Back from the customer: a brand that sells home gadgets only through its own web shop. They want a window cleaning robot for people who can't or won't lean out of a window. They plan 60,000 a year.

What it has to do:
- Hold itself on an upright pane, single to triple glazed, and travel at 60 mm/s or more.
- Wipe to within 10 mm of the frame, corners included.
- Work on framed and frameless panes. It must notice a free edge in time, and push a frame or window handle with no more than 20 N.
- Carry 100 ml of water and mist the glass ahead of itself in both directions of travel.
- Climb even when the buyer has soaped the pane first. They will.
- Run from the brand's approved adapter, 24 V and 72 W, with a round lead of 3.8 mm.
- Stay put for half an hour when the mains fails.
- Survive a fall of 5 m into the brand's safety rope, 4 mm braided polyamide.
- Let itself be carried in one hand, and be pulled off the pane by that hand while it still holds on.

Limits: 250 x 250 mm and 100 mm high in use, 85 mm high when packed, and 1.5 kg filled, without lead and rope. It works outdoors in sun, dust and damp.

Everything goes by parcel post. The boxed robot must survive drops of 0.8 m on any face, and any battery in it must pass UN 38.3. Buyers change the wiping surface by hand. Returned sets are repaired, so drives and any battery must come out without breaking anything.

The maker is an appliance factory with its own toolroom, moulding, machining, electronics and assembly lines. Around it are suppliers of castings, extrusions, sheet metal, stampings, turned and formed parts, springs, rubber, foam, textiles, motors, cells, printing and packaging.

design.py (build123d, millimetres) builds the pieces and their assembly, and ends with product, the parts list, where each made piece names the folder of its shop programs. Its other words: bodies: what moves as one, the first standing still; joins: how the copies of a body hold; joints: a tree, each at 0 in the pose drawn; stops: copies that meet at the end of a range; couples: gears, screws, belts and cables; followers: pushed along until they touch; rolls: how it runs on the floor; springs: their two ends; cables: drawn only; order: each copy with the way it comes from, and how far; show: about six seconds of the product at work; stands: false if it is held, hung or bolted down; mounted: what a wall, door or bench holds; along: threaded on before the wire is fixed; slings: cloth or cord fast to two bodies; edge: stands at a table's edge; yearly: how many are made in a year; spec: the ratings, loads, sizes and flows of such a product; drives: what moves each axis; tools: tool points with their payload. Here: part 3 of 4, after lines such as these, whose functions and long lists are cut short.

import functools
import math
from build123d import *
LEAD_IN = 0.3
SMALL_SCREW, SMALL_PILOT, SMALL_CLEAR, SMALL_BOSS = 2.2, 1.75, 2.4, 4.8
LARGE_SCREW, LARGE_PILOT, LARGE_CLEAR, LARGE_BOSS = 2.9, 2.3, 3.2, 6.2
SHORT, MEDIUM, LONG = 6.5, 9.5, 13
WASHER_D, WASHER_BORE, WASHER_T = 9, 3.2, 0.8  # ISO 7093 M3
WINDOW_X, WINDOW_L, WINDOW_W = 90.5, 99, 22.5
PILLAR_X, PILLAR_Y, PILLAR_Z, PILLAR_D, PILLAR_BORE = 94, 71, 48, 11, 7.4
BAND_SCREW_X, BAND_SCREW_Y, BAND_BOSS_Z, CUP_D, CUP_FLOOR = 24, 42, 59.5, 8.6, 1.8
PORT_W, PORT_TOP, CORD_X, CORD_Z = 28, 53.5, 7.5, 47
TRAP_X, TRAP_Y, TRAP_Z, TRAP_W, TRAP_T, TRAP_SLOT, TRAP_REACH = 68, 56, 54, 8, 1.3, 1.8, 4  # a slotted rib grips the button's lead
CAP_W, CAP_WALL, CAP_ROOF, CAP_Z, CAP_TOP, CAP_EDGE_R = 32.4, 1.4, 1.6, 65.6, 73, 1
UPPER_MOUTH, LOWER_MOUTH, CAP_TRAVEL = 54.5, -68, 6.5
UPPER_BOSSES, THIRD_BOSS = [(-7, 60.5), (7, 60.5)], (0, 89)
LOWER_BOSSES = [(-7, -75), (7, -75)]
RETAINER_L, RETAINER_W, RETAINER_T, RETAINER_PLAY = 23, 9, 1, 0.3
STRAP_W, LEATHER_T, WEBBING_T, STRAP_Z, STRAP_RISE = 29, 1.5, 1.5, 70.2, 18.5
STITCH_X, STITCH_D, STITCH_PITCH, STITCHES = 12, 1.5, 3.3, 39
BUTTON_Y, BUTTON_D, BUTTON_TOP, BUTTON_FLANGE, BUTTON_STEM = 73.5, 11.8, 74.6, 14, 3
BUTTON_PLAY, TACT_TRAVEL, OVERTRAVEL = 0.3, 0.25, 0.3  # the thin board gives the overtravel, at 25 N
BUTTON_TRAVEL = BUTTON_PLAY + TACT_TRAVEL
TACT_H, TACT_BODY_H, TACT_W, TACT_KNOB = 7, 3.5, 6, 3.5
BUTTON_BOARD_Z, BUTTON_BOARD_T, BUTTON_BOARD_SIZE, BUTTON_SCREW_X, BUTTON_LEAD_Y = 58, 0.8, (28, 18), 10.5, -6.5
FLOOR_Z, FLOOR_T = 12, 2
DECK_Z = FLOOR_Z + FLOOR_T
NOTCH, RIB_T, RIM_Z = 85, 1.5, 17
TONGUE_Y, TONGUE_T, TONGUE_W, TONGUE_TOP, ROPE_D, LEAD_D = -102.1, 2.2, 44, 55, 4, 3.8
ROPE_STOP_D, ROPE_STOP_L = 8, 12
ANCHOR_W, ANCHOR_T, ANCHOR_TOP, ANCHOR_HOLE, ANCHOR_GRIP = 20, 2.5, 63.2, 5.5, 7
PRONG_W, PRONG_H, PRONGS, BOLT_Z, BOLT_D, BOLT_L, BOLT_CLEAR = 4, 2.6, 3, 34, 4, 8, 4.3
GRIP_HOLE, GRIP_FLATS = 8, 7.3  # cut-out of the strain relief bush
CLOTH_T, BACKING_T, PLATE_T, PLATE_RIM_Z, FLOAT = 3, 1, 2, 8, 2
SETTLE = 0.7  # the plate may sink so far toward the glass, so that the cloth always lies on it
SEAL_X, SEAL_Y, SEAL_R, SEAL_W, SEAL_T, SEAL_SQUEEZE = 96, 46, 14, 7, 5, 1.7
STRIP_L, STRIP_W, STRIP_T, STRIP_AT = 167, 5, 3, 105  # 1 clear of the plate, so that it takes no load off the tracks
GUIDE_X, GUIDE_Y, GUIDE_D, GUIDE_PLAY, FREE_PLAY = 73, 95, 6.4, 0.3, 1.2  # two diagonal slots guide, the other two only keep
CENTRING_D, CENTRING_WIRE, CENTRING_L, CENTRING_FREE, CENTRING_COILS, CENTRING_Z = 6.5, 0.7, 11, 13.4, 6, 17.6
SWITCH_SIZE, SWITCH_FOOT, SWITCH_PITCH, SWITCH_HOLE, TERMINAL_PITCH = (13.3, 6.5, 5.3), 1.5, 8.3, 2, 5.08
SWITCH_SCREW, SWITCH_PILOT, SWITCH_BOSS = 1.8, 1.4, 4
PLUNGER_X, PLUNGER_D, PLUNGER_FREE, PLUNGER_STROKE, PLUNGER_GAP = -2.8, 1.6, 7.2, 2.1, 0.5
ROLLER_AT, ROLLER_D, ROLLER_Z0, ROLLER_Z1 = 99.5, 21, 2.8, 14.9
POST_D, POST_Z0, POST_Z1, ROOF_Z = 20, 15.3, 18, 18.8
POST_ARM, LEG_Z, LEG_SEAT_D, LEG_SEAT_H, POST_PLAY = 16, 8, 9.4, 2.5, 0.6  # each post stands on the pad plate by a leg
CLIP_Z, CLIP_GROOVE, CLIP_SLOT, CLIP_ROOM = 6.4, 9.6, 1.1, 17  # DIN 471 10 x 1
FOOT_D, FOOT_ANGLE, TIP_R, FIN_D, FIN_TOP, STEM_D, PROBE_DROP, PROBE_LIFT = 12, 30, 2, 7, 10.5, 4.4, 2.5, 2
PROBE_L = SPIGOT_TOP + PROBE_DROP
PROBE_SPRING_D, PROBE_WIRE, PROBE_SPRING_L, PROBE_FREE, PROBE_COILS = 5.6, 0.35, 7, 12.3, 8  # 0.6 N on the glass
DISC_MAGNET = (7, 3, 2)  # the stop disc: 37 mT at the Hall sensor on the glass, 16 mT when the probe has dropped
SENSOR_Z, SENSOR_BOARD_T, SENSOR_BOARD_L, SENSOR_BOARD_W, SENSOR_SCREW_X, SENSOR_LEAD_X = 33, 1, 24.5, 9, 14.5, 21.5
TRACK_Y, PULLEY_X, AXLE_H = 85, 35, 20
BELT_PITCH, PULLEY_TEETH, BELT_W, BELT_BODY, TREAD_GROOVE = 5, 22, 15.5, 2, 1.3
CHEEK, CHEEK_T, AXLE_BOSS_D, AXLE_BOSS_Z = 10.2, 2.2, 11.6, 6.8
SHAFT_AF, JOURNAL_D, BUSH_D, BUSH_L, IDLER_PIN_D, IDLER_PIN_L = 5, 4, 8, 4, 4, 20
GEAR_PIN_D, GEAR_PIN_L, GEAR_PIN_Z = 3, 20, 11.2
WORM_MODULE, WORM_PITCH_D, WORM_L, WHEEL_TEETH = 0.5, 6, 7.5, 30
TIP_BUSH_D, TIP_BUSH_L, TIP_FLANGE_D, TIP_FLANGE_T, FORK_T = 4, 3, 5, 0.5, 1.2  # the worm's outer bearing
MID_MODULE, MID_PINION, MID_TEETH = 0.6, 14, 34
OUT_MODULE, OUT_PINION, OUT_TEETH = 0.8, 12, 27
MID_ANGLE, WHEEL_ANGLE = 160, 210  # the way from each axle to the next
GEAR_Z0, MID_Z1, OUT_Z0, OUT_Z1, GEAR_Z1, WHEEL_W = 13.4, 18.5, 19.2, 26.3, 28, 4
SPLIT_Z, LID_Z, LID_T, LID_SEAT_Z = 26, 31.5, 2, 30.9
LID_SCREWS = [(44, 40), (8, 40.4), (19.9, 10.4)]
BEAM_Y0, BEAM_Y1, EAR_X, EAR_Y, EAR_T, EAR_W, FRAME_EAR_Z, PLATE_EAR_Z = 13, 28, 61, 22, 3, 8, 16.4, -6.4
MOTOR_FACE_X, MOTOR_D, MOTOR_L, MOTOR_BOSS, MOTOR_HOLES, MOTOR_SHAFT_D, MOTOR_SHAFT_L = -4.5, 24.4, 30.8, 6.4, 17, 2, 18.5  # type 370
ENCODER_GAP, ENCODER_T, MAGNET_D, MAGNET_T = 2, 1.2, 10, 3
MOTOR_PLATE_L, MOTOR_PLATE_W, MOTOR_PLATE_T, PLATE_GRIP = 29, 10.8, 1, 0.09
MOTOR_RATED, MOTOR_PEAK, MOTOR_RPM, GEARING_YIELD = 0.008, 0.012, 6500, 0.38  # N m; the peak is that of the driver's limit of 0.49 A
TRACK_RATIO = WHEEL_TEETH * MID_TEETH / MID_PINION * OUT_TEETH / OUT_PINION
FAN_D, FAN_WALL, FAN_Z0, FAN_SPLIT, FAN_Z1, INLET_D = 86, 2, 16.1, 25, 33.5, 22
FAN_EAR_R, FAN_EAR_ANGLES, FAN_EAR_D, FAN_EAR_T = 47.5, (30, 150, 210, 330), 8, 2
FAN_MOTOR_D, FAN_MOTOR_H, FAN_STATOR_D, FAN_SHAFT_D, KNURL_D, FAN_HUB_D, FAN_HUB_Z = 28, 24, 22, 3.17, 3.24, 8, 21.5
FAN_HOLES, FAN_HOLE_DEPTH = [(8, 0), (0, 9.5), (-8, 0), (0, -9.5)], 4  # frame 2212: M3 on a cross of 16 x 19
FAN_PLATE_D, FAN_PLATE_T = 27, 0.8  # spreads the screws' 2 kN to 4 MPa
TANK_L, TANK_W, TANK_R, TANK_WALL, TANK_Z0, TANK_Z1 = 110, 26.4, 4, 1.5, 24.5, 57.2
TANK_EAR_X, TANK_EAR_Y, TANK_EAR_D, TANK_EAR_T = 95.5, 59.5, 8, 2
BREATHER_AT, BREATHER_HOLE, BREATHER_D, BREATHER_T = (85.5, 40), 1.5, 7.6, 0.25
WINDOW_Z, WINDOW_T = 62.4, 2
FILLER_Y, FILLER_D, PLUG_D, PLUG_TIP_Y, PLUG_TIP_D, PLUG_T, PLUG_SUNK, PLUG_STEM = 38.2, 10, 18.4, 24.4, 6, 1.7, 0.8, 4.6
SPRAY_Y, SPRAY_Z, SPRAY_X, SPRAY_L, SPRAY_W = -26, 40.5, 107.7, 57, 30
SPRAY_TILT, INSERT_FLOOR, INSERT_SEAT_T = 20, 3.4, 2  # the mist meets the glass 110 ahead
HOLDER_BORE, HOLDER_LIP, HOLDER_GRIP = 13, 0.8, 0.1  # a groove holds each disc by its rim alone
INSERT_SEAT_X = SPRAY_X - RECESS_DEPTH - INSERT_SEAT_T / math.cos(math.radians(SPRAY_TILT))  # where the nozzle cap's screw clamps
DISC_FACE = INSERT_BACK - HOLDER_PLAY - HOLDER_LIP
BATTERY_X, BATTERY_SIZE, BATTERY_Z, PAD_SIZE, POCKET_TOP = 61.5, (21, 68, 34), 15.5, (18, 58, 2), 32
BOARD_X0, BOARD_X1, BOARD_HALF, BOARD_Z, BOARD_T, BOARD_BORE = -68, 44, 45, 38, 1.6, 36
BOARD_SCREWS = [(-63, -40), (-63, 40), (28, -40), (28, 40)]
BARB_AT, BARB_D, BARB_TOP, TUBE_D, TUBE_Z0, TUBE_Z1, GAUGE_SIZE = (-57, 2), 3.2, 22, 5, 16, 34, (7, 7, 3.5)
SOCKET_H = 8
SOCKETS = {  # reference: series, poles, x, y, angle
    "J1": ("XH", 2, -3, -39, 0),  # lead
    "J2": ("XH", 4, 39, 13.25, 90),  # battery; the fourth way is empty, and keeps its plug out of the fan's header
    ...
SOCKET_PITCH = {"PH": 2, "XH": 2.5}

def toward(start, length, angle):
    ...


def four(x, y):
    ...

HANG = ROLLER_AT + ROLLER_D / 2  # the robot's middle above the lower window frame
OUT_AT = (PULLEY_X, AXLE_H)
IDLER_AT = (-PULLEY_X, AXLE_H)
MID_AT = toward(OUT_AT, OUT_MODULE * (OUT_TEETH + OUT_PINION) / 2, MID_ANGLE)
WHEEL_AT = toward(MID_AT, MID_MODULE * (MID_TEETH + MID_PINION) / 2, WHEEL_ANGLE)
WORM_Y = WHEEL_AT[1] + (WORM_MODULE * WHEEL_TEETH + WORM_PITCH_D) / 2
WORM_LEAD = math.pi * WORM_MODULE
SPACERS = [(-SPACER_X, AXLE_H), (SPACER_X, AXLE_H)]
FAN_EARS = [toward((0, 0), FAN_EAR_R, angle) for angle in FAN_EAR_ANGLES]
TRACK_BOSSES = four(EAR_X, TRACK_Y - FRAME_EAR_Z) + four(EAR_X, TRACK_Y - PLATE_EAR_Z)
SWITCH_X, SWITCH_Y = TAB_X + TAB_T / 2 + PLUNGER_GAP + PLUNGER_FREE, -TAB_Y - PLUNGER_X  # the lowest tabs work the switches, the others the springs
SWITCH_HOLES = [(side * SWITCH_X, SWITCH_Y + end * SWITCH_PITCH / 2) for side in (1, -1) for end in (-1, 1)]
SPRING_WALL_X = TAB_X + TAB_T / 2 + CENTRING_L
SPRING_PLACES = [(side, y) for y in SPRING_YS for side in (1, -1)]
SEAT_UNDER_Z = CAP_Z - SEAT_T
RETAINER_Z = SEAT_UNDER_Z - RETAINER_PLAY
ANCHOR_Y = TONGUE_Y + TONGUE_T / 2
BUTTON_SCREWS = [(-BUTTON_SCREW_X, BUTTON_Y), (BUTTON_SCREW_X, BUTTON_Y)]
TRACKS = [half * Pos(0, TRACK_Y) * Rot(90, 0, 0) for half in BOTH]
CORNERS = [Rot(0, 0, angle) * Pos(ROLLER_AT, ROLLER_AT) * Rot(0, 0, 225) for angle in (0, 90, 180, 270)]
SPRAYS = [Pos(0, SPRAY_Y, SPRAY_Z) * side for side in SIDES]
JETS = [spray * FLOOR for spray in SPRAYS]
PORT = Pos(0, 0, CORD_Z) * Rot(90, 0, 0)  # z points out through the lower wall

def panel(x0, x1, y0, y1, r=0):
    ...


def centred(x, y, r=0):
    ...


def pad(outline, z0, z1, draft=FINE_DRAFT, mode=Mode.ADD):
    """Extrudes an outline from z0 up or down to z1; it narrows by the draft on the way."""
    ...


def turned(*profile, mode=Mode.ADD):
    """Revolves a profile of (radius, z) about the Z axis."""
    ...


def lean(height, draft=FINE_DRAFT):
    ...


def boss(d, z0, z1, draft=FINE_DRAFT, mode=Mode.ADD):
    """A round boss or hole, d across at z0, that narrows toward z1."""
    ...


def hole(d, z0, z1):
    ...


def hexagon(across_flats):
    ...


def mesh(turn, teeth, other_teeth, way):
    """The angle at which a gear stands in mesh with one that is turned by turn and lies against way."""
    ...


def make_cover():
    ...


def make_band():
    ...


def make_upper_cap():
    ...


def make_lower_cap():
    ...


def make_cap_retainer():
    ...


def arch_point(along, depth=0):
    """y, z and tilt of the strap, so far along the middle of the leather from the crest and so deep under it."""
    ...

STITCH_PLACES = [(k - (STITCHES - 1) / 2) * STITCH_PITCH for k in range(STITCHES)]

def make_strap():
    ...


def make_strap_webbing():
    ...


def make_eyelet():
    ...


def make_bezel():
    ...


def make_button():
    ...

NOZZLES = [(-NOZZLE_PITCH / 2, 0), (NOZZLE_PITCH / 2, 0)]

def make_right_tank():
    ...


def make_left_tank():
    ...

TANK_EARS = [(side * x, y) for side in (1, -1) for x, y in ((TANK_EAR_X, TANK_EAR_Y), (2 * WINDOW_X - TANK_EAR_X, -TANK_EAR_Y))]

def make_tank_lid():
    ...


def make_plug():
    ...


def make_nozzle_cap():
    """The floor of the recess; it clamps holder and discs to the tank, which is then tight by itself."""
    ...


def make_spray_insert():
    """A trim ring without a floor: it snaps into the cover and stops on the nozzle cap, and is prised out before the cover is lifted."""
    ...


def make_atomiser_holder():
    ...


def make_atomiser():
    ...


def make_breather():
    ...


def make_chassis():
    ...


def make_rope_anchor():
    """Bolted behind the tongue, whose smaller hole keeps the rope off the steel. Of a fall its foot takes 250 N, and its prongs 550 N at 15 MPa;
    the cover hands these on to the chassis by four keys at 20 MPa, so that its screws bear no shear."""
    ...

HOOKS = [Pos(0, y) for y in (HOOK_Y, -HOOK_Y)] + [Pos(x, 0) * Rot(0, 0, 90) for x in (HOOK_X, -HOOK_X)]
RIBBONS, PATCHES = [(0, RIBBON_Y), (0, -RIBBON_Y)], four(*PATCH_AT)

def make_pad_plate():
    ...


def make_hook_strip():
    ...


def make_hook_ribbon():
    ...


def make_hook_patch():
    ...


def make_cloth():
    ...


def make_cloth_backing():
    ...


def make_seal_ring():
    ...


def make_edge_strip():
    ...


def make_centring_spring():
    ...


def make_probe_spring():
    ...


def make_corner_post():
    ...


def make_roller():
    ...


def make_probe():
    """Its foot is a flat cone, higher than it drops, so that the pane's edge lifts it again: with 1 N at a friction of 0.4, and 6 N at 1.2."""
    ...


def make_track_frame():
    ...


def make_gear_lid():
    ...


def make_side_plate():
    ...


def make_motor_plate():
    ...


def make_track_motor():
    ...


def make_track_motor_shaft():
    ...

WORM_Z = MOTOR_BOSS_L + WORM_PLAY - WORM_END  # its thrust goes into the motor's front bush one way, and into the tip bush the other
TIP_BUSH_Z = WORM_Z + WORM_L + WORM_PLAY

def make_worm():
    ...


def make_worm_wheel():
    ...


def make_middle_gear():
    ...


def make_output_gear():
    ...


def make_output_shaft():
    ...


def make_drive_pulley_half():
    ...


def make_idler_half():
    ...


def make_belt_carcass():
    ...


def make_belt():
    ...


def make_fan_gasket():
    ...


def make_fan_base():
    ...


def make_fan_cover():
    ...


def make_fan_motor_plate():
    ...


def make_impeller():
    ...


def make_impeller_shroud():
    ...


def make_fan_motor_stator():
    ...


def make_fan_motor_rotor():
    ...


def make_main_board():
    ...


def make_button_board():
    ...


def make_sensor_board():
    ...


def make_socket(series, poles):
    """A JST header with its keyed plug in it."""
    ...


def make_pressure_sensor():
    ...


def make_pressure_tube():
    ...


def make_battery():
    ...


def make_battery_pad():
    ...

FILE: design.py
def make_tact_switch():
    with BuildPart() as body:
        pad(centred(TACT_W, TACT_W), 0, TACT_BODY_H, 0)
        hole(TACT_KNOB + 0.2, TACT_BODY_H, TACT_BODY_H - 0.8 - TACT_TRAVEL)
        with GridLocations(TACT_W + 1.5, 4.5, 2, 2):
            pad(centred(1.5, 0.7), 0, 0.3, 0)
    return body.part


def make_tact_switch_knob():
    with BuildPart() as knob:
        boss(TACT_KNOB, TACT_BODY_H - 0.8, TACT_H, 0)
    return knob.part


SWITCH_TOP = SWITCH_SIZE[1] - SWITCH_FOOT


def make_bump_switch():
    length, _, thick = SWITCH_SIZE
    with BuildPart() as case:
        pad(panel(-length / 2, length / 2, -SWITCH_FOOT, SWITCH_TOP, 0.4), 0, thick, 0)
        with GridLocations(SWITCH_PITCH, 0, 2, 1):
            hole(SWITCH_HOLE, 0, thick)
        with Locations(Location((PLUNGER_X, 0, thick / 2), (-90, 0, 0))):
            hole(PLUNGER_D + 0.1, SWITCH_TOP - 1.2 - PLUNGER_STROKE, SWITCH_TOP)
        with GridLocations(TERMINAL_PITCH, 0, 3, 1):  # terminals
            pad(panel(-0.25, 0.25, -SWITCH_FOOT - 3.5, -SWITCH_FOOT), thick / 2 - 0.6, thick / 2 + 0.6, 0)
    return case.part


def make_bump_switch_plunger():
    with BuildPart() as plunger:
        with Locations(Location((PLUNGER_X, 0, SWITCH_SIZE[2] / 2), (-90, 0, 0))):
            boss(PLUNGER_D, SWITCH_TOP - 1.2, PLUNGER_FREE, 0)
        fillet(plunger.edges().group_by(Axis.Y)[-1], 0.3)
    return plunger.part


def make_strain_relief():
    r, panel_t, head_t, tail = GRIP_HOLE / 2, 1.7, 4.8, 7.2
    with BuildPart() as bush:
        turned((0, 0), (r - 0.1, 0), (r - 0.1, -panel_t), (r + 0.5, -panel_t), (r - 0.9, -tail), (0, -tail))
        pad(centred(2 * GRIP_HOLE, GRIP_FLATS - 0.2), 0, -tail, 0, Mode.INTERSECT)
        with BuildSketch():
            Circle(r + 1.5)
            Rectangle(2 * GRIP_HOLE, GRIP_FLATS + 2.4, mode=Mode.INTERSECT)
        extrude(amount=head_t)
        fillet(bush.faces().sort_by(Axis.Z)[-1].edges(), 0.8)
        hole(LEAD_D, head_t, -tail)
        pad(centred(2 * GRIP_HOLE, 0.3), 0, -tail, 0, Mode.SUBTRACT)  # between its two halves
    return bush.part


def make_rope_stop():
    with BuildPart() as sleeve:  # swaged on the rope's end
        boss(ROPE_STOP_D, 0, ROPE_STOP_L, 0)
        fillet(sleeve.edges().filter_by(GeomType.CIRCLE), 0.6)
        hole(ROPE_D, 0, ROPE_STOP_L)
    return sleeve.part

def make_circlip():
    inner, width, lug, gap = CLIP_GROOVE / 2, 1.8, 3.3, 2.4
    with BuildPart() as clip:
        with BuildSketch():
            with Locations((0, 0.2 * width)):
                Circle(inner + 0.8 * width)
            Rectangle(gap + 6, inner + lug, align=(Align.CENTER, Align.MAX))
            Circle(inner + lug, mode=Mode.INTERSECT)
            Circle(inner, mode=Mode.SUBTRACT)
            Rectangle(gap, 2 * inner + lug, align=(Align.CENTER, Align.MAX), mode=Mode.SUBTRACT)
            with Locations((-2.7, -6), (2.7, -6)):
                Circle(0.75, mode=Mode.SUBTRACT)
        extrude(amount=CLIP_SLOT - 0.1)
    return clip.part


@functools.cache
def make_screw(d, length, pointed=True):
    """A pan head screw with a cross recess; pointed ones cut their own thread."""
    head, high = (1.9 * d, 0.83 * d) if pointed else (5.6, 2.4)
    tip = (0.1 * d, 0.8 * d) if pointed else (d / 2 - 0.35, 0.35)
    with BuildPart() as screw:
        turned((0, -length), (tip[0], -length), (d / 2, tip[1] - length), (d / 2, 0), (head / 2, 0), (head / 2, 0.55 * high), (0.33 * head, high), (0, high))
        with PolarLocations(0, 2, 0, 180):
            pad(centred(0.5 * head, 0.2 * d), high, 0.3 * high, 0, Mode.SUBTRACT)
    return screw.part


def make_button_screw(d, length, head, high, key):
    with BuildPart() as screw:
        turned((0, -length), (0.38 * d, -length), (d / 2, 0.12 * d - length), (d / 2, 0), (head / 2, 0), (head / 2, 0.15 * high), (0.4 * head, 0.6 * high), (0.24 * head, high), (0, high))
        pad(hexagon(key), high, 0.35 * high, 0, Mode.SUBTRACT)
    return screw.part


def make_anchor_nut():
    with BuildPart() as nut:
        pad(hexagon(7), 0, 3.2, 0)
        hole(BOLT_D, 0, 3.2)
    return nut.part


def make_stop_disc():
    d, inner, thickness = DISC_MAGNET
    with BuildPart() as disc:
        boss(d, 0, thickness, 0)
        hole(inner, 0, thickness)
    return disc.part


def make_tip_bush():
    with BuildPart() as bush:
        boss(TIP_FLANGE_D, 0, TIP_FLANGE_T, 0)
        boss(TIP_BUSH_D, TIP_FLANGE_T, TIP_BUSH_L, 0)
        hole(MOTOR_SHAFT_D + 0.02, 0, TIP_BUSH_L)
    return bush.part


def make_washer():
    with BuildPart() as washer:
        boss(WASHER_D, 0, WASHER_T, 0)
        hole(WASHER_BORE, 0, WASHER_T)
    return washer.part


def make_pin(d, length):
    with BuildPart() as pin:
        boss(d, 0, length, 0)
        chamfer(pin.edges().filter_by(GeomType.CIRCLE), LEAD_IN)
    return pin.part


def make_bush():
    with BuildPart() as bush:
        boss(BUSH_D, 0, BUSH_L, 0)
        hole(JOURNAL_D, 0, BUSH_L)
        chamfer(bush.edges().filter_by(GeomType.CIRCLE), 0.2)
    return bush.part


# ---------------------------------------------------------------- assembly

ROBOT = Pos(0, 0, HANG) * Rot(90, 0, 0)  # on an upright pane at y = 0, its lower rollers on the frame
MODULES = [ROBOT * track for track in TRACKS]
POSTS = [ROBOT * corner for corner in CORNERS]
INSERT_SEATS = [ROBOT * spray for spray in SPRAYS]
NOZZLE_SEATS = [ROBOT * jet for jet in JETS]
FLIP = Rot(0, 180, 0)
MID_TURN = mesh(0, OUT_TEETH, OUT_PINION, MID_ANGLE)
WHEEL_TURN = mesh(MID_TURN, MID_TEETH, MID_PINION, WHEEL_ANGLE)
TOOTH_X = WHEEL_AT[0] + math.radians((90 - WHEEL_TURN) % (360 / WHEEL_TEETH)) * WORM_MODULE * WHEEL_TEETH / 2  # a tooth under the worm
WORM_TURN = 180 - 360 * (TOOTH_X - MOTOR_FACE_X - WORM_Z) / WORM_LEAD
MOTOR = Plane((MOTOR_FACE_X, WORM_Y, SPLIT_Z), x_dir=(0, 1, 0), z_dir=(1, 0, 0)).location
ROTORS = [module * MOTOR * Rot(0, 0, WORM_TURN) for module in MODULES]
SWITCHES = [Pos(SWITCH_X, SWITCH_Y, DECK_Z) * Rot(0, 0, 90), Pos(-SWITCH_X, SWITCH_Y, DECK_Z + SWITCH_SIZE[2]) * FLIP * Rot(0, 0, 90)]
SPRING_SEATS = [ROBOT * Location((side * SPRING_WALL_X, y, CENTRING_Z), (0, -90 * side, 0)) for side, y in SPRING_PLACES]
BOLT = ROBOT * PORT * Pos(-CORD_X, BOLT_Z - CORD_Z, -ANCHOR_Y)
BOARD_TOP = BOARD_Z + BOARD_T
SOCKET_NAMES = {("XH", 2): "Lead plug", ("XH", 3): "Power plug", ("XH", 4): "Battery plug", ("PH", 5): "Track plug", ("PH", 4): "Four-pole plug", ("PH", 3): "Sensor plug", ("PH", 2): "Switch plug"}


def at(places, z, frames=(ROBOT,), turn=Location()):
    return [frame * Pos(x, y, z) * turn for frame in frames for x, y in places]


def plugs(series, poles):
    return [ROBOT * Pos(x, y, BOARD_TOP) * Rot(0, 0, angle) * make_socket(series, poles) for *kind, x, y, angle in SOCKETS.values() if kind == [series, poles]]


def each(places, piece):
    return [place * piece for place in places]


if __name__ == "__main__":
    small_screw, screw, long_screw = make_screw(SMALL_SCREW, SHORT), make_screw(LARGE_SCREW, MEDIUM), make_screw(LARGE_SCREW, LONG)
    washer, origin = make_washer(), [(0, 0)]
    assembly = Compound(children=[
        ROBOT * make_chassis(),  # Chassis-1
        ROBOT * make_cover(),  # Cover-1
        *each(at(four(PILLAR_X, PILLAR_Y), PILLAR_Z - FLOOR_T, turn=FLIP), screw),  # Cover screw
        ROBOT * make_band(),  # Band-1
        *each(at(four(BAND_SCREW_X, BAND_SCREW_Y), BAND_BOSS_Z - CUP_FLOOR, turn=FLIP), small_screw),  # Band screw
        ROBOT * make_strap(),  # Strap-1
        ROBOT * make_strap_webbing(),  # Strap webbing-1
        *each(at([*UPPER_BOSSES, *LOWER_BOSSES], 0), make_eyelet()),  # Eyelet
        ROBOT * make_upper_cap(),  # Upper cap-1
        *each(at([*UPPER_BOSSES, THIRD_BOSS], SEAT_UNDER_Z, turn=FLIP), small_screw),  # Cap screw
        ROBOT * make_lower_cap(),  # Lower cap-1
        ROBOT * Pos(0, LOWER_BOSSES[0][1], RETAINER_Z - RETAINER_T) * make_cap_retainer(),  # Cap retainer-1
        *each(at(LOWER_BOSSES, RETAINER_Z - RETAINER_T, turn=FLIP), small_screw),  # Retainer screw
        ROBOT * Pos(0, BUTTON_Y) * make_bezel(),  # Bezel-1
        ROBOT * Pos(0, BUTTON_Y) * make_button(),  # Button-1
        ROBOT * Pos(0, BUTTON_Y, BUTTON_BOARD_Z - BUTTON_BOARD_T) * make_button_board(),  # Button board-1
        ROBOT * Pos(0, BUTTON_Y, BUTTON_BOARD_Z) * make_tact_switch(),  # Tact switch-1
        ROBOT * Pos(0, BUTTON_Y, BUTTON_BOARD_Z) * make_tact_switch_knob(),  # Tact switch knob-1
        *each(at(BUTTON_SCREWS, BUTTON_BOARD_Z - BUTTON_BOARD_T, turn=FLIP), small_screw),  # Button board screw
        ROBOT * make_right_tank(),  # Right tank-1
        ROBOT * make_left_tank(),  # Left tank-1
        *each(at([(WINDOW_X, 0), (-WINDOW_X, 0)], 0), make_tank_lid()),  # Tank lid
        *each(at([(side * BREATHER_AT[0], BREATHER_AT[1]) for side in (1, -1)], TANK_Z0), make_breather()),  # Breather
        *each(at(TANK_EARS, TANK_Z0 + TANK_EAR_T), screw),  # Tank screw
        *each(at([(WINDOW_X, FILLER_Y), (-WINDOW_X, FILLER_Y)], WINDOW_Z - PLUG_SUNK), make_plug()),  # Filler plug
        *each(NOZZLE_SEATS, make_atomiser_holder()),  # Atomiser holder
        *each(at(NOZZLES, 0, NOZZLE_SEATS), make_atomiser()),  # Atomiser
        *each(INSERT_SEATS, make_nozzle_cap()),  # Nozzle cap
        *each(INSERT_SEATS, make_spray_insert()),  # Spray insert
        *each(at(origin, INSERT_SEAT_X + INSERT_SEAT_T, INSERT_SEATS), small_screw),  # Insert screw
        ROBOT * make_pad_plate(),  # Pad plate-1
        *each(at(four(GUIDE_X, GUIDE_Y), RIM_Z + SETTLE), washer),  # Guide washer
        *each(at(four(GUIDE_X, GUIDE_Y), RIM_Z + SETTLE + WASHER_T), screw),  # Guide screw
        *each([ROBOT * hook * Pos(0, 0, CLOTH_T) for hook in HOOKS], make_hook_strip()),  # Hook strip
        *each(at(RIBBONS, CLOTH_T), make_hook_ribbon()),  # Hook ribbon
        *each(at(PATCHES, CLOTH_T), make_hook_patch()),  # Hook patch
        ROBOT * make_cloth(),  # Cloth-1
        ROBOT * Pos(0, 0, CLOTH_T - BACKING_T) * make_cloth_backing(),  # Cloth backing-1
        ROBOT * Pos(0, 0, FLOOR_Z - SEAL_T) * make_seal_ring(),  # Seal ring-1
        *each([ROBOT * Rot(0, 0, angle) * Pos(STRIP_AT, 0, FLOOR_Z - STRIP_T) for angle in (0, 90, 180, 270)], make_edge_strip()),  # Edge strip
        *each(SPRING_SEATS, make_centring_spring()),  # Centring spring
        *each([ROBOT * switch for switch in SWITCHES], make_bump_switch()),  # Bump switch
        *each([ROBOT * switch for switch in SWITCHES], make_bump_switch_plunger()),  # Bump switch plunger
        *each(at(SWITCH_HOLES, DECK_Z + SWITCH_SIZE[2]), make_screw(SWITCH_SCREW, MEDIUM)),  # Switch screw
        *each(POSTS, make_corner_post()),  # Corner post
        *each(at([(POST_ARM, 0)], LEG_Z - PLATE_T, POSTS, FLIP), screw),  # Post screw
        *each(POSTS, make_roller()),  # Roller
        *each(at(origin, CLIP_Z + 0.05, POSTS), make_circlip()),  # Circlip
        *each(POSTS, make_probe()),  # Probe
        *each(at(origin, FIN_TOP, POSTS), make_probe_spring()),  # Probe spring
        *each(at(origin, PROBE_L, POSTS), make_stop_disc()),  # Stop disc
        *each(at(origin, PROBE_L + DISC_MAGNET[2], POSTS), small_screw),  # Probe screw
        *each(at(origin, SENSOR_Z + SENSOR_BOARD_T, POSTS, Rot(180, 0, 0)), make_sensor_board()),  # Sensor board
        *each(at([(SENSOR_SCREW_X, 0)], SENSOR_Z + SENSOR_BOARD_T, POSTS), small_screw),  # Sensor screw
        *each(MODULES, make_track_frame()),  # Track frame
        *each(MODULES, make_gear_lid()),  # Gear lid
        *each(at(LID_SCREWS, LID_SEAT_Z, MODULES), long_screw),  # Lid screw
        *each(MODULES, make_side_plate()),  # Side plate
        *each(at(SPACERS, -CHEEK_T, MODULES, FLIP), screw),  # Side plate screw
        *each(at(TRACK_BOSSES, EAR_Y + EAR_T), screw),  # Track screw
        *each([module * MOTOR for module in MODULES], make_track_motor()),  # Track motor
        *each(ROTORS, make_track_motor_shaft()),  # Track motor shaft
        *each([module * MOTOR for module in MODULES], make_motor_plate()),  # Motor plate
        *each(at([(-MOTOR_HOLES / 2, 0), (MOTOR_HOLES / 2, 0)], MOTOR_PLATE_T, [module * MOTOR for module in MODULES]), make_screw(3, 4, False)),  # Motor screw
        *each(at(origin, WORM_Z, ROTORS), make_worm()),  # Worm
        *each([module * MOTOR * Pos(0, 0, TIP_BUSH_Z) for module in MODULES], make_tip_bush()),  # Tip bush
        *each(at([WHEEL_AT], 0, MODULES, Rot(0, 0, WHEEL_TURN)), make_worm_wheel()),  # Worm wheel
        *each(at([MID_AT], 0, MODULES, Rot(0, 0, MID_TURN)), make_middle_gear()),  # Middle gear
        *each(at([MID_AT, WHEEL_AT], GEAR_PIN_Z, MODULES), make_pin(GEAR_PIN_D, GEAR_PIN_L)),  # Gear pin
        *each(at([OUT_AT], 0, MODULES), make_output_gear()),  # Output gear
        *each(at([OUT_AT], 0, MODULES), make_output_shaft()),  # Output shaft
        *each([module * Pos(*OUT_AT, z) for module in MODULES for z in (OUT_Z1 + 0.3, -AXLE_BOSS_Z - BUSH_L)], make_bush()),  # Bush
        *each([module * Pos(*OUT_AT) * turn for module in MODULES for turn in (Location(), FLIP)], make_drive_pulley_half()),  # Drive pulley half
        *each(at([IDLER_AT], -IDLER_PIN_L / 2, MODULES), make_pin(IDLER_PIN_D, IDLER_PIN_L)),  # Idler pin
        *each([module * Pos(*IDLER_AT) * turn for module in MODULES for turn in (Location(), FLIP)], make_idler_half()),  # Idler half
        *each(at([(0, AXLE_H)], 0, MODULES), make_belt()),  # Belt
        *each(at([(0, AXLE_H)], 0, MODULES), make_belt_carcass()),  # Belt carcass
        ROBOT * Pos(0, 0, DECK_Z) * make_fan_gasket(),  # Fan gasket-1
        ROBOT * make_fan_base(),  # Fan base-1
        ROBOT * make_fan_cover(),  # Fan cover-1
        *each(at(FAN_EARS, FAN_SPLIT + FAN_EAR_T), long_screw),  # Fan screw
        ROBOT * Pos(0, 0, FAN_Z1) * make_fan_motor_stator(),  # Fan motor stator-1
        ROBOT * Pos(0, 0, FAN_Z1) * make_fan_motor_rotor(),  # Fan motor rotor-1
        ROBOT * Pos(0, 0, FAN_Z1 - FAN_WALL - FAN_PLATE_T) * make_fan_motor_plate(),  # Fan motor plate-1
        *each(at(FAN_HOLES, FAN_Z1 - FAN_WALL - FAN_PLATE_T, turn=FLIP), make_button_screw(3, 6, 5.7, 1.65, 2)),  # Fan motor screw
        ROBOT * make_impeller(),  # Impeller-1
        ROBOT * make_impeller_shroud(),  # Impeller shroud-1
        ROBOT * Pos(0, 0, BOARD_Z) * make_main_board(),  # Main board-1
        *each(at(BOARD_SCREWS, BOARD_TOP), screw),  # Board screw
        *plugs("XH", 2),  # Lead plug
        *plugs("XH", 3),  # Power plug
        *plugs("XH", 4),  # Battery plug
        *plugs("PH", 5),  # Track plug
        *plugs("PH", 4),  # Four-pole plug
        *plugs("PH", 3),  # Sensor plug
        *plugs("PH", 2),  # Switch plug
        ROBOT * Pos(*BARB_AT, BOARD_Z) * FLIP * make_pressure_sensor(),  # Pressure sensor-1
        ROBOT * Pos(*BARB_AT) * make_pressure_tube(),  # Pressure tube-1
        ROBOT * Pos(BATTERY_X, 0, BATTERY_Z) * make_battery(),  # Battery-1
        *each([ROBOT * Pos(BATTERY_X, 0, z) for z in (DECK_Z, BATTERY_Z + BATTERY_SIZE[2])], make_battery_pad()),  # Battery pad
        ROBOT * PORT * Pos(CORD_X, 0, 0.85 - TONGUE_Y) * make_strain_relief(),  # Strain relief-1
        ROBOT * PORT * Pos(-CORD_X, 0, -ANCHOR_Y - ANCHOR_T) * make_rope_anchor(),  # Rope anchor-1
        BOLT * Pos(0, 0, TONGUE_T - lean(BOLT_Z - DECK_Z)) * make_button_screw(BOLT_D, BOLT_L, 7.6, 2.2, 2.5),  # Anchor bolt-1
        BOLT * Pos(0, 0, -ANCHOR_T) * FLIP * make_anchor_nut(),  # Anchor nut-1
        ROBOT * PORT * Pos(-CORD_X, 0, -ANCHOR_Y - ANCHOR_T - ROPE_STOP_L) * make_rope_stop(),  # Rope stop-1
    ])


# ---------------------------------------------------------------- product


def spot(frame, *point):
    return [round(v, 3) for v in (frame * Pos(*point)).position]


def way(frame, *direction):
    return [round(v, 4) for v in (frame * Pos(*direction)).position - frame.position]


def named(name, *numbers):
    return [f"{name}-{n}" for n in numbers]


def made(name, material, finish, **more):
    return {name: {"folder": name.lower().replace(" ", "_"), "material": material, "finish": finish, **more}}


def bought(name, what, material, finish, grams, **more):
    return {name: {"bought": what, "material": material, "finish": finish, "grams": grams, **more}}


def standard(what, *names):
    return {name: {"bought": what} for name in names}


def tapped(places, depth):
    return [{"male": False, "d": 3, "pitch": 0.5, "from": [x, y, 0], "to": [x, y, depth]} for x, y in places]


def put(copies, frame=ROBOT, direction=(0, 0, 1), travel=60):
    return {"put": copies, "from": way(frame, *direction), "travel": travel}


def joint(name, kind, frame, point, direction, **more):
    return {"name": name, "type": kind, "on": "chassis", "moves": name, "at": spot(frame, *point), "axis": way(frame, *direction), **more}


def cable(d, finish, *corners):
    """A cable along straight runs, bent round each corner on four diameters."""
    corners = [Vector(c) for c in corners]
    runs = [(b - a).normalized() for a, b in zip(corners, corners[1:])]
    through = [(corners[0], runs[0])]
    for corner, before, after in zip(corners[1:], runs, runs[1:]):
        back = 3.8 * d * math.tan(math.radians(before.get_angle(after)) / 2)
        through += [(corner - before * back, before), (corner + after * back, after)]
    through.append((corners[-1], runs[-1]))
    return {"d": d, "finish": finish, "through": [["chassis", spot(ROBOT, *point), way(ROBOT, *run)] for point, run in through]}


def harness(reference, d, height, ends, by=()):
    """One core from each pin of a plug on the main board: up to a height, along there by some places to over the first corner of its end, and on."""
    series, poles, x, y, angle = SOCKETS[reference]
    places = abreast(poles, SOCKET_PITCH[series])
    return [cable(d, f"{colour} pvc", (*toward((x, y), place, angle), BOARD_TOP + SOCKET_H), (*toward((x, y), place, angle), height),
                  *[(*toward(at, place * 0.8, spread), height) for at, spread in by], (*corners[0][:2], height), *corners)
            for place, corners, colour in zip(places, ends, ("red", "black", "yellow", "white", "blue"))]


def abreast(count, pitch=2):
    return [pitch * (k - (count - 1) / 2) for k in range(count)]


def atomiser_ends(side, drop):
    """Down beside the tank, out under it, and up to both poles of each disc."""
    poles = [SPRAY_Y + nozzle + pole for nozzle, _ in NOZZLES for pole in abreast(2, 0.9)]
    x, _, z = spot(JETS[0], 0, -HOLDER_BORE / 2, DISC_FACE + 0.3)
    below = x - lean(z - UNDER_TANK, SPRAY_TILT)
    return [[(side * drop, lane - 41, UNDER_TANK), (side * (below - 10), lane - 41, UNDER_TANK), (side * (below - 5), y, UNDER_TANK), (side * below, y, UNDER_TANK), (side * x, y, z)]
            for lane, y in zip(abreast(4, 1.2), poles)]


def button_lead(d=1, height=51.8):
    """From J14 in a bow, with which the cover lifts clear of the tanks, to the wire trap, and from there taut to the button board."""
    series, poles, x, y, _ = SOCKETS["J14"]
    end, bow = BUTTON_Y + BUTTON_LEAD_Y, y - 4
    return [cable(d, f"{colour} pvc", (x + pin, y, BOARD_TOP + SOCKET_H), (x + pin, y, height), (x + 12, bow - pin / 2, height), (TRAP_X + u, bow + 1.5 - pin / 2, TRAP_Z + v),
                  (TRAP_X + u, TRAP_Y + 4 + u, TRAP_Z + v), (pin, end, TRAP_Z - 1), (pin, end, BUTTON_BOARD_Z - BUTTON_BOARD_T))
            for pin, (u, v), colour in zip(abreast(poles, SOCKET_PITCH[series]), sorted(four(TRAP_SLOT / 4, d / 2)), ("red", "black", "yellow", "white"))]


def seam(x):
    points = [arch_point(along, -LEATHER_T / 2 - 0.3) for along in STITCH_PLACES[::2]]
    return {"d": 0.6, "finish": "#8a4a22 thread", "through": [["chassis", spot(ROBOT, x, y, z), way(ROBOT, 0, *toward((0, 0), 1, tilt))] for y, z, tilt in points]}


def run_to(distance):
    turn = 360 * distance / (BELT_PITCH * PULLEY_TEETH)
    return {"roll": distance, "upper track": -turn, "lower track": turn}


UP, DOWN, LANE = (0, 0, 1), (0, 0, -1), 165
WHITE, GREY, PALE, BLACK = "#f1f1f4 plastic", "#c4c3c6 plastic", "#dcdcde plastic", "#2b2b2d plastic"
TRACK_NAMES, CORNER_NUMBERS = ("upper", "lower"), (1, 2, 3, 4)
TRACK_MOTOR = "brushed DC motor 370, 24 V 0.35 A, 6500 rpm at 8 mN m, with Hall encoder and knurled shaft"
FAN_MOTOR = "brushless outrunner fan motor 2212, 6 poles, 24 V 45 W, 1250 KV, two ball bearings, knurled shaft"
BUMP_SWITCH = "sealed long-stroke microswitch 13.3 x 6.5 x 5.3, trips at 0.8 of 2.1 mm, 0.1 A 30 V, 0.75 N"
TACT_SWITCH = "tactile switch 6 x 6 x 7, surface mount, 3.5 N"
PLUGS = [f"{name}-{n + 1}" for kind, name in SOCKET_NAMES.items() for n in range(sum(s[:2] == kind for s in SOCKETS.values()))]
ENCODER_X = MOTOR_L + ENCODER_GAP + ENCODER_T + 2.5 - MOTOR_FACE_X
UNDER_TANK = TANK_Z0 - 3.5
HOOK_TAPES = [*named("Hook strip", 1, 2, 3, 4), *named("Hook ribbon", 1, 2), *named("Hook patch", 1, 2, 3, 4)]

bodies = {"chassis": ["Chassis-1"], "fan": ["Fan motor rotor-1", "Impeller-1", "Impeller shroud-1"],
          "pad": ["Pad plate-1", *HOOK_TAPES, *[f"{name}-{n}" for name in ("Guide washer", "Guide screw", "Corner post", "Post screw", "Circlip") for n in CORNER_NUMBERS]],
          "cloth": ["Cloth-1", "Cloth backing-1"], "strap slide": ["Lower cap-1", "Cap retainer-1", *named("Retainer screw", 1, 2), *named("Eyelet", 3, 4)],
          "button": ["Button-1"], "tact switch": ["Tact switch knob-1"]}
joints = [
    joint("fan", "hinge", ROBOT, (0, 0, FAN_Z1), UP),
    joint("pad", "slide", ROBOT, (0, 0, FLOOR_Z), (1, 0, 0), range=[-FLOAT, FLOAT]),  # it also settles by up to SETTLE toward the glass
    joint("cloth", "slide", ROBOT, (0, 0, CLOTH_T), DOWN, on="pad", range=[0, 30], loose=True),  # hook and loop hold it, and it is peeled off
    joint("strap slide", "slide", ROBOT, (0, LOWER_BOSSES[0][1], CAP_Z), (0, -1, 0), range=[0, CAP_TRAVEL], holds_by="hand"),
    joint("button", "slide", ROBOT, (0, BUTTON_Y, BUTTON_TOP), DOWN, range=[0, BUTTON_TRAVEL], holds_by="hand"),  # on to the cover's stop only as the board bends
    joint("tact switch", "slide", ROBOT, (0, BUTTON_Y, BUTTON_BOARD_Z + TACT_H), DOWN, range=[0, TACT_TRAVEL]),
]
followers = [{"joint": "tact switch", "between": ["Tact switch knob-1", "Button-1"], "toward": -1}]
stops = [{"joint": "pad", "at": end, "between": ["Pad plate-1", "Chassis-1"]} for end in (-FLOAT, FLOAT)]
stops += [{"joint": "strap slide", "at": end, "between": ["Lower cap-1", "Cover-1"]} for end in (0, CAP_TRAVEL)]
stops += [{"joint": "button", "at": 0, "between": ["Button-1", "Bezel-1"]}, {"joint": "button", "at": BUTTON_TRAVEL, "between": ["Button-1", "Tact switch knob-1"]}]
# The welds are ultrasonic; their energy directors and shear joints are drawn as moulded, into what they melt onto
joins = [["Strap-1", "Strap webbing-1", "sew"], ["Bezel-1", "Upper cap-1", "glue"], ["Tact switch-1", "Button board-1", "solder"],
         ["Right tank-1", "Tank lid-1", "weld"], ["Left tank-1", "Tank lid-2", "weld"], ["Filler plug-1", "Tank lid-1", "press"], ["Filler plug-2", "Tank lid-2", "press"],
         ["Impeller-1", "Impeller shroud-1", "weld"], ["Impeller-1", "Fan motor rotor-1", "press"], ["Seal ring-1", "Chassis-1", "glue"],
         ["Pressure sensor-1", "Main board-1", "solder"], ["Pressure tube-1", "Chassis-1", "press"], ["Pressure tube-1", "Pressure sensor-1", "press"],
         ["Battery pad-1", "Chassis-1", "glue"], ["Battery pad-2", "Battery-1", "glue"], ["Strain relief-1", "Chassis-1", "snap"],
         ["Breather-1", "Right tank-1", "glue"], ["Breather-2", "Left tank-1", "glue"], ["Spray insert-1", "Cover-1", "snap"], ["Spray insert-2", "Cover-1", "snap"],
         ["Cloth-1", "Cloth backing-1", "sew"], *[[tape, "Pad plate-1", "glue"] for tape in HOOK_TAPES], *[[eyelet, "Strap-1", "crimp"] for eyelet in named("Eyelet", 1, 2, 3, 4)],
         *[[plug, "Main board-1", "solder"] for plug in PLUGS]]
springs = [{"copy": f"Centring spring-{n}", "from": ["chassis", spot(seat, 0, 0, 0)], "to": ["pad", spot(seat, 0, 0, CENTRING_L)]} for n, seat in enumerate(SPRING_SEATS, 1)]
couples, drives, units = [], [], []

for n, (name, module, bumper) in enumerate(zip(TRACK_NAMES, MODULES, SWITCHES), 1):
    track, middle, wheel, rotor, idler = (f"{name} {part}" for part in ("track", "middle gear", "worm wheel", "rotor", "idler"))
    switch = f"bump switch {n}"
    a, b, motor = 2 * n - 1, 2 * n, module * MOTOR
    bodies |= {track: [f"Output gear-{n}", f"Output shaft-{n}", *named("Drive pulley half", a, b)], middle: [f"Middle gear-{n}"], wheel: [f"Worm wheel-{n}"],
               rotor: [f"Track motor shaft-{n}", f"Worm-{n}"], idler: named("Idler half", a, b), switch: [f"Bump switch plunger-{n}"]}
    joints += [joint(track, "hinge", module, (*OUT_AT, 0), UP), joint(middle, "hinge", module, (*MID_AT, MID_Z1), UP),
               joint(wheel, "hinge", module, (*WHEEL_AT, SPLIT_Z), UP), joint(rotor, "hinge", motor, (0, 0, 0), UP), joint(idler, "hinge", module, (*IDLER_AT, 0), UP),
               joint(switch, "slide", ROBOT * bumper, (PLUNGER_X, PLUNGER_FREE, SWITCH_SIZE[2] / 2), (0, -1, 0), range=[0, PLUNGER_STROKE])]
    couples += [{"follows": middle, "drive": track, "ratio": -OUT_TEETH / OUT_PINION, "between": [f"Middle gear-{n}", f"Output gear-{n}"]},
                {"follows": wheel, "drive": middle, "ratio": -MID_TEETH / MID_PINION, "between": [f"Worm wheel-{n}", f"Middle gear-{n}"]},
                {"follows": rotor, "drive": wheel, "ratio": WHEEL_TEETH, "between": [f"Worm-{n}", f"Worm wheel-{n}"]},
                *[{"follows": idler, "drive": track, "between": [f"Idler half-{k}", f"Drive pulley half-{k}"], "belt": f"Belt-{n}"} for k in (a, b)]]  # the belt runs round too
    followers.append({"joint": switch, "between": [f"Bump switch plunger-{n}", "Pad plate-1"], "toward": -1})
    drives.append({"joint": track, "by": [f"Track motor-{n}", f"Track motor shaft-{n}"], "rated": round(MOTOR_RATED * TRACK_RATIO * GEARING_YIELD, 2),
                   "peak": round(MOTOR_PEAK * TRACK_RATIO * GEARING_YIELD, 2), "speed": round(6 * MOTOR_RPM / TRACK_RATIO)})  # the belt runs at 73 mm/s
    joins += [[f"Bush-{a}", f"Gear lid-{n}", "press"], [f"Bush-{b}", f"Side plate-{n}", "press"], [f"Belt-{n}", f"Belt carcass-{n}", "overmould"],
              [*named("Drive pulley half", a, b), "press"], [*named("Idler half", a, b), "press"], [f"Worm-{n}", f"Track motor shaft-{n}", "press"],
              [f"Motor plate-{n}", f"Track frame-{n}", "press"], [f"Motor plate-{n}", f"Gear lid-{n}", "press"]]
    units += [
        {"group": f"{name} motor", "steps": [{"put": [f"Track motor-{n}", f"Track motor shaft-{n}"]}, put([f"Motor plate-{n}"], motor, UP, 25),
                                              put(named("Motor screw", a, b), motor, UP, 25), put([f"Worm-{n}"], motor, UP, 20),
                                              put([f"Tip bush-{n}"], motor, UP, 10)]},  # both screws go in with thread locker
        {"group": f"{name} lid", "steps": [{"put": [f"Gear lid-{n}"]}, put([f"Bush-{a}"], module, DOWN, 10)]},
        {"group": f"{name} side", "steps": [{"put": [f"Side plate-{n}"]}, put([f"Bush-{b}"], module, UP, 15)]},
        {"group": f"{name} belt", "steps": [{"put": [f"Belt carcass-{n}"]}, {"put": [f"Belt-{n}"], "in_place": "poured"}]},  # pressed round it in the mould
        {"group": f"{name} module", "steps": [
            {"put": [f"Track frame-{n}"]}, put(named("Gear pin", a, b), module, UP, 25), put([f"Middle gear-{n}"], module, UP, 25),
            put([f"Worm wheel-{n}"], module, UP, 25), put([f"Output gear-{n}"], module, UP, 25), put([f"Output shaft-{n}"], module, UP, 50),
            put([f"@{name} motor"], module, UP, 25),  # worm, gears and pins get 2 g of PAO grease with PTFE before the lid goes on
            put([f"@{name} lid"], module, UP, 20), put(named("Lid screw", 3 * n - 2, 3 * n - 1, 3 * n), module, UP, 20),
            put([f"Idler pin-{n}"], module, DOWN, 25), put([f"Drive pulley half-{a}", f"Idler half-{a}"], module, DOWN, 25), put([f"@{name} belt"], module, DOWN, 25),
            put([f"Drive pulley half-{b}", f"Idler half-{b}"], module, DOWN, 25), put([f"@{name} side"], module, DOWN, 25),
            put(named("Side plate screw", a, b), module, DOWN, 25)]}]

for n, post in zip(CORNER_NUMBERS, POSTS):
    roller, probe = f"roller {n}", f"probe {n}"
    bodies |= {roller: [f"Roller-{n}"], probe: [f"Probe-{n}", f"Stop disc-{n}", f"Probe screw-{n}"]}
    joints += [joint(roller, "hinge", post, (0, 0, (ROLLER_Z0 + ROLLER_Z1) / 2), UP, on="pad"),
               joint(probe, "slide", post, (0, 0, POST_Z1), DOWN, on="pad", range=[-PROBE_LIFT, PROBE_DROP], holds_by="load")]  # the glass holds it in
    stops += [{"joint": probe, "at": PROBE_DROP, "between": [f"Stop disc-{n}", f"Corner post-{n}"]}, {"joint": probe, "at": -PROBE_LIFT, "between": [f"Probe-{n}", f"Corner post-{n}"]}]
    springs.append({"copy": f"Probe spring-{n}", "from": [probe, spot(post, 0, 0, FIN_TOP)], "to": ["pad", spot(post, 0, 0, FIN_TOP + PROBE_SPRING_L)]})
    joins += [[f"Circlip-{n}", f"Corner post-{n}", "snap"], [f"Edge strip-{n}", "Chassis-1", "glue"]]
    units.append({"group": f"corner {n}", "steps": [
        {"put": [f"Corner post-{n}"]}, put([f"Roller-{n}"], post, DOWN, 20), put([f"Circlip-{n}"], post, DOWN, 10), put([f"Probe spring-{n}"], post, DOWN, 25),
        put([f"Probe-{n}"], post, DOWN, 35), put([f"Stop disc-{n}"], post, UP, 10), put([f"Probe screw-{n}"], post, UP, 15)]})

# 2.8 kPa at 18,500 rpm take 0.015 N m; the driver's 2 A, and 3 A at the crest, give these after the motor's own losses
drives.append({"joint": "fan", "by": ["Fan motor stator-1", "Fan motor rotor-1"], "rated": 0.0165, "peak": 0.018, "speed": 111000})

order = [
    *units,
    *[group for n, (side, seat, jet) in enumerate(zip(("Right", "Left"), INSERT_SEATS, NOZZLE_SEATS), 1) for group in (
        {"group": f"{side.lower()} discs", "steps": [{"put": [f"Atomiser holder-{n}"]}, put(named("Atomiser", 2 * n - 1, 2 * n), jet, UP, 10)]},  # buttoned in under the lips
        {"group": f"{side.lower()} tank", "steps": [  # then tried for leaks and mist
            {"put": [f"{side} tank-1"]}, put([f"Tank lid-{n}"], travel=10), put([f"Breather-{n}"], ROBOT, DOWN, 10),
            put([f"@{side.lower()} discs"], seat, UP, 30), put([f"Nozzle cap-{n}"], seat, UP, 30), put([f"Insert screw-{n}"], seat, UP, 30)]})],
    {"group": "impeller", "steps": [{"put": ["Impeller-1"]}, put(["Impeller shroud-1"], ROBOT, DOWN, 10)]},
    {"group": "fan", "steps": [{"put": ["Fan cover-1"]}, put(["Fan motor stator-1", "Fan motor rotor-1"], travel=25),
                               put(["Fan motor plate-1"], ROBOT, DOWN, 20), put(named("Fan motor screw", 1, 2, 3, 4), ROBOT, DOWN, 20),  # with a dry locking patch
                               put(["@impeller"], ROBOT, DOWN, 20)]},  # then balanced on the motor
    {"group": "pad", "steps": [{"put": ["Pad plate-1"]}, put(HOOK_TAPES, ROBOT, DOWN, 10),
                               put([f"@corner {n}" for n in CORNER_NUMBERS], travel=25), put(named("Post screw", *CORNER_NUMBERS), ROBOT, DOWN, 20)]},
    {"group": "cloth", "steps": [{"put": ["Cloth backing-1"]}, put(["Cloth-1"], ROBOT, DOWN, 10)]},  # overlocked round every edge
    {"group": "main board", "steps": [{"put": ["Main board-1"]}, put(PLUGS, travel=15), put(["Pressure sensor-1"], ROBOT, DOWN, 15)]},  # headers first, plugs when the cables are laid
    {"group": "button board", "steps": [{"put": ["Button board-1"]}, put(["Tact switch-1", "Tact switch knob-1"], travel=10)]},
    {"group": "strap", "steps": [{"put": ["Strap webbing-1"]}, put(["Strap-1"], travel=25), put(named("Eyelet", 1, 2, 3, 4), travel=10)]},
    {"group": "upper cap", "steps": [{"put": ["Upper cap-1"]}, put(["Bezel-1"], travel=10)]},
    {"group": "top", "steps": [
        {"put": ["Cover-1"]}, put(["Band-1"]), put(named("Band screw", 1, 2, 3, 4), ROBOT, DOWN), put(["@strap", "Button-1"], travel=25),
        put(["@upper cap", "Lower cap-1"], travel=30), put(named("Cap screw", 1, 2, 3), ROBOT, DOWN), put(["Cap retainer-1"], ROBOT, DOWN),
        put(named("Retainer screw", 1, 2), ROBOT, DOWN), put(["@button board"], ROBOT, DOWN), put(named("Button board screw", 1, 2), ROBOT, DOWN)]},  # its lead is then pressed into the wire trap
    {"put": ["Chassis-1"]},
    put(["Seal ring-1", *named("Edge strip", *CORNER_NUMBERS)], ROBOT, DOWN, 15), put(["@pad"], ROBOT, DOWN, 35),
    put(named("Guide washer", *CORNER_NUMBERS)), put(named("Guide screw", *CORNER_NUMBERS)), put(named("Centring spring", 1, 2, 3, 4)),
    *[put([f"Bump switch-{n}", f"Bump switch plunger-{n}"]) for n in (1, 2)], put(named("Switch screw", 1, 2, 3, 4)),
    put(named("Sensor board", *CORNER_NUMBERS)), put(named("Sensor screw", *CORNER_NUMBERS)),
    put(["Fan gasket-1"]), put(["Fan base-1"]), put(["@fan"]), put(named("Fan screw", 1, 2, 3, 4)),
    put(["@upper module", "@lower module"], travel=70), put(named("Track screw", *range(1, 9))),
    put(["@right tank", "@left tank"]), put(named("Tank screw", 1, 2, 3, 4)),
    put(["Pressure tube-1"]), put(["@main board"]), put(named("Board screw", 1, 2, 3, 4)), put(["Strain relief-1"], ROBOT, (0, -1, 0), 20),
    put(["Rope anchor-1"]), put(["Anchor nut-1"], travel=30), put(["Anchor bolt-1"], BOLT, UP, 20),
    put(["Rope stop-1"], travel=20),  # swaged on the threaded rope, which then draws it home
    put(["Battery pad-1"]), put(["Battery-1"]), put(["Battery pad-2"]),
    put(["@top"], travel=70), put(named("Cover screw", 1, 2, 3, 4), ROBOT, DOWN, 70),
    *[put([f"Spray insert-{n}"], seat, UP, 30) for n, seat in enumerate(INSERT_SEATS, 1)],
    put(named("Filler plug", 1, 2), travel=15), put(["@cloth"], ROBOT, DOWN, 15),
]

# Rails: 24 V 3 A from the adapter through lead, J1 and fuse; 14.8 V 2 A from the battery through J2; the higher of the two feeds the motor rail;
# 3.3 V 0.3 A from the step-down converter feeds controller, sensors and encoders.
# The charger U6 fills the battery from the 24 V at 0.5 A in 3 hours; it ends the charge and watches the pack's thermistor by itself.
# The controller pauses charger and atomisers while the tracks together draw more than 10 W, so that the adapter gives 70 W at most.
# Fan motor: U5, 2 A and 3 A at the crest, by J3; the controller loads the motor's constants into it over I2C at every start.
# Track motors and their Hall encoders: U3 and U4, limited to 0.49 A, by J4 and J5. Edge sensors: J6 to J9. Bump switches: J10 and J11.
# Atomisers: U7 through the tuned coils L3 and L4, 88 V from crest to crest, by J12 and J13; fed by gravity, they spray in bursts on level lanes only.
# Button and lamp: J14; a touch of the button, or the remote through the radio U10, stops tracks and spray, and only 3 s on the button stop the fan.
# A frame meets the rollers, and a handle the plate's rim: either moves the pad plate, and 10 N, or 15 N with the seal's friction, trip a bump switch after 1.3, with the shell still 0.4 clear.
cables = [
    cable(LEAD_D, "black rubber", (-22, -185, CORD_Z), (-8, -160, CORD_Z), (13, -134, CORD_Z), (CORD_X, -114, CORD_Z),
          (CORD_X, -88, CORD_Z), (2, -62, 58.5), (*SOCKETS["J1"][2:4], 61), (*SOCKETS["J1"][2:4], BOARD_TOP + SOCKET_H - 1)),
    cable(ROPE_D, "black braided polyamide", (-50, -182, CORD_Z), (-36, -155, CORD_Z), (-CORD_X, -121, CORD_Z), (-CORD_X, ANCHOR_Y + ANCHOR_T + ROPE_STOP_L, CORD_Z)),
    *harness("J2", 1.6, 56, [[(BATTERY_X + x, BATTERY_SIZE[1] / 2 - 2.5, BATTERY_Z + BATTERY_SIZE[2])] for x in abreast(3, 4)]),
    *harness("J3", 1.6, 55, [[(BOARD_X1 + 2.8, y, FAN_Z1 + 2.6), (FAN_MOTOR_D / 2 - 1.1, y, FAN_Z1 + 2.6)] for y in abreast(3)]),
    *[core for n, track in enumerate(TRACKS, 4) for core in harness(f"J{n}", 1.2, 53, [[spot(track, -ENCODER_X, WORM_Y + MAGNET_D / 2 + 5, SPLIT_Z + z)] for z in abreast(5, 1.8)])],
    *[core for n, corner in enumerate(CORNERS, 6) for core in harness(f"J{n}", 1, 54.5, [[spot(corner, SENSOR_LEAD_X, y, SENSOR_Z + SENSOR_BOARD_T)] for y in reversed(abreast(3))])],
    *[core for n, switch, by in zip((10, 11), SWITCHES, ([((46, -42), 200)], ())) for core in harness(
        f"J{n}", 1, 51.8, [[spot(switch * Pos(x, -SWITCH_FOOT - 2.5), 0, 0, SWITCH_SIZE[2] / 2)[:2] + [DECK_Z + SWITCH_SIZE[2] / 2 + 0.6]] for x in (0, -TERMINAL_PITCH)], by)],
    *harness("J12", 0.8, 53, atomiser_ends(1, EAR_X + 6)), *harness("J13", 0.8, 53, atomiser_ends(-1, 4 - BOARD_X0)),
    *button_lead(),
    seam(-STITCH_X), seam(STITCH_X),
]

# Holding: 2.8 kPa on 0.021 m2 give 59 N. Cloth and seal take 20 N of it, the probes 2.4 N and the tracks 36.6 N. Against 13 N of weight and 7 N of drag
# these need a friction of 0.55; it climbs without spraying, and the cloth wipes the mist off ahead of the belts, which then have 0.8 and pull 29 N.
# On the battery, at 16,000 rpm and 2.1 kPa, fan and board take 30 W: 85 % of the pack's 19.2 Wh last 33 minutes.
product = {
    "name": "Window cleaning robot",
    "yearly": 60000,
    "pieces": {
        **made("Chassis", "ASA", GREY), **made("Cover", "ASA", WHITE), **made("Band", "ASA", GREY),
        **made("Strap", "leather", "#a9623a leather"), **made("Strap webbing", "fabric", "#6b6663 fabric"),  # PU leather on polyester webbing
        **made("Upper cap", "ASA", "#cfced1 plastic"), **made("Lower cap", "ASA", "#cfced1 plastic"), **made("Cap retainer", "stainless steel 304", "stainless steel"),
        **made("Bezel", "ABS", "chrome"), **made("Button", "PC", "#b9bcc4 plastic"), **made("Button board", "FR4", "green"),
        **made("Right tank", "copolyester", "#c2bcc6 plastic"), **made("Left tank", "copolyester", "#c2bcc6 plastic"), **made("Tank lid", "copolyester", "clear"),
        **made("Filler plug", "silicone", "#ececf0 rubber"), **made("Atomiser holder", "silicone", "#e4e4e8 rubber"), **made("Spray insert", "ASA", WHITE),  # the holder is of 30 Shore A
        **made("Pad plate", "ASA", "#d3d2d5 plastic"), **made("Nozzle cap", "ASA", WHITE), **made("Fan motor plate", "galvanised steel DX51D", "zinc steel"),
        **made("Hook strip", "fabric", "#4a4a4e fabric"), **made("Hook ribbon", "fabric", "#4a4a4e fabric"), **made("Hook patch", "fabric", "#4a4a4e fabric"),  # nylon hook tape
        **made("Cloth", "felt", "#b4b4b8 felt"), **made("Cloth backing", "fabric", "#9a9a9e fabric"),  # microfibre fleece on coated loop velour
        **made("Seal ring", "foam", "#b5231f foam"),  # soft semi-closed EPDM, 4 kPa as squeezed; harder foam would take the load off the tracks
        **made("Edge strip", "foam", "black foam"), **made("Centring spring", "stainless steel 304", "stainless steel"),
        **made("Corner post", "PA6", GREY), **made("Roller", "acetal (POM)", PALE), **made("Probe", "acetal (POM)", BLACK),
        **made("Probe spring", "stainless steel 304", "stainless steel"), **made("Sensor board", "FR4", "green"),
        **made("Track frame", "PA6-GF30", BLACK), **made("Gear lid", "PA6-GF30", BLACK), **made("Side plate", "PA6-GF30", BLACK),
        **made("Motor plate", "galvanised steel DX51D", "zinc steel"), **made("Worm", "brass C360", "brass"),
        **made("Worm wheel", "acetal (POM)", "white plastic"), **made("Middle gear", "PA6", "#e6dfc8 plastic"), **made("Output gear", "acetal (POM)", "white plastic"),
        **made("Output shaft", "stainless steel 304", "stainless steel"), **made("Drive pulley half", "acetal (POM)", "#e8e4d8 plastic"),
        **made("Idler half", "acetal (POM)", "#e8e4d8 plastic"), **made("Belt", "silicone", "#4b4f55 rubber"),
        **made("Fan gasket", "foam", "black foam"), **made("Fan base", "ABS", BLACK), **made("Fan cover", "PA6-GF30", BLACK),
        **made("Impeller", "PA6-GF30", "#d9d2b8 plastic"), **made("Impeller shroud", "PA6-GF30", "#d9d2b8 plastic"),
        **made("Main board", "FR4", "green"),  # lacquered against the damp air
        **made("Battery pad", "foam", "black foam"), **made("Rope anchor", "stainless spring steel 301", "stainless steel"),
        **bought("Track motor", TRACK_MOTOR, "steel", "zinc steel", 52, threads=tapped([(-MOTOR_HOLES / 2, 0), (MOTOR_HOLES / 2, 0)], -4)),
        **bought("Track motor shaft", TRACK_MOTOR, "steel", "steel", 3),
        **bought("Fan motor stator", FAN_MOTOR, "copper on silicon steel", "copper", 30, threads=tapped(FAN_HOLES, FAN_HOLE_DEPTH)),
        **bought("Fan motor rotor", FAN_MOTOR, "aluminium and steel", "grey anodised", 23),
        **bought("Battery", "lithium polymer battery pack 4S 14.8 V 1.3 Ah with protection and balancing board and 10k thermistor", "foil pouch, lithium polymer", "#2a62b8 plastic", 102),
        **bought("Atomiser", "piezo mesh atomiser disc 16 mm, 110 kHz, 1.5 W", "stainless steel", "stainless steel", 0.6),
        **bought("Bump switch", BUMP_SWITCH, "pbt", "black plastic", 0.5), **bought("Bump switch plunger", BUMP_SWITCH, "pbt", "red plastic", 0.01),
        **bought("Tact switch", TACT_SWITCH, "pa6", "black plastic", 0.25), **bought("Tact switch knob", TACT_SWITCH, "pom", "grey plastic", 0.05),
        **bought("Pressure sensor", "gauge pressure sensor XGZP6859D, -10 kPa, 3.3 V", "pps", "black plastic", 0.5),
        **bought("Pressure tube", "silicone tube 3 x 5", "silicone", "#e4e4e8 rubber", 0.3),
        **bought("Strain relief", "strain relief bushing, hole 8 x 7.3, round cord 3.8", "pa6", "black plastic", 0.54),
        **bought("Rope stop", "swaged stop sleeve for the 4 mm safety rope", "aluminium", "aluminium", 1.2),
        **bought("Breather", "self-adhesive acrylic copolymer vent membrane 7.6 mm, watertight to 50 kPa", "acrylic", "white plastic", 0.01),
        **bought("Belt carcass", "endless open-weave polyester sleeve 249 x 12.5 x 0.9", "polyester fabric", "#e8e4d8 fabric", 1.8),
        **bought("Circlip", "shaft circlip DIN 471 10 x 1, groove 9.6 x 1.1", "stainless steel", "stainless steel", 0.43),
        **bought("Bush", "sintered bronze bush 4 x 8 x 4", "sintered bronze SINT-A50, oil-soaked", "bronze", 1),
        **bought("Tip bush", "flanged sintered bronze bush 2 x 4 x 3", "sintered bronze SINT-A50, oil-soaked", "bronze", 0.2),
        **bought("Eyelet", "eyelet 5.1 x 9 for 3 mm, rolled over after fitting", "brass", "nickel", 0.3, set=True),
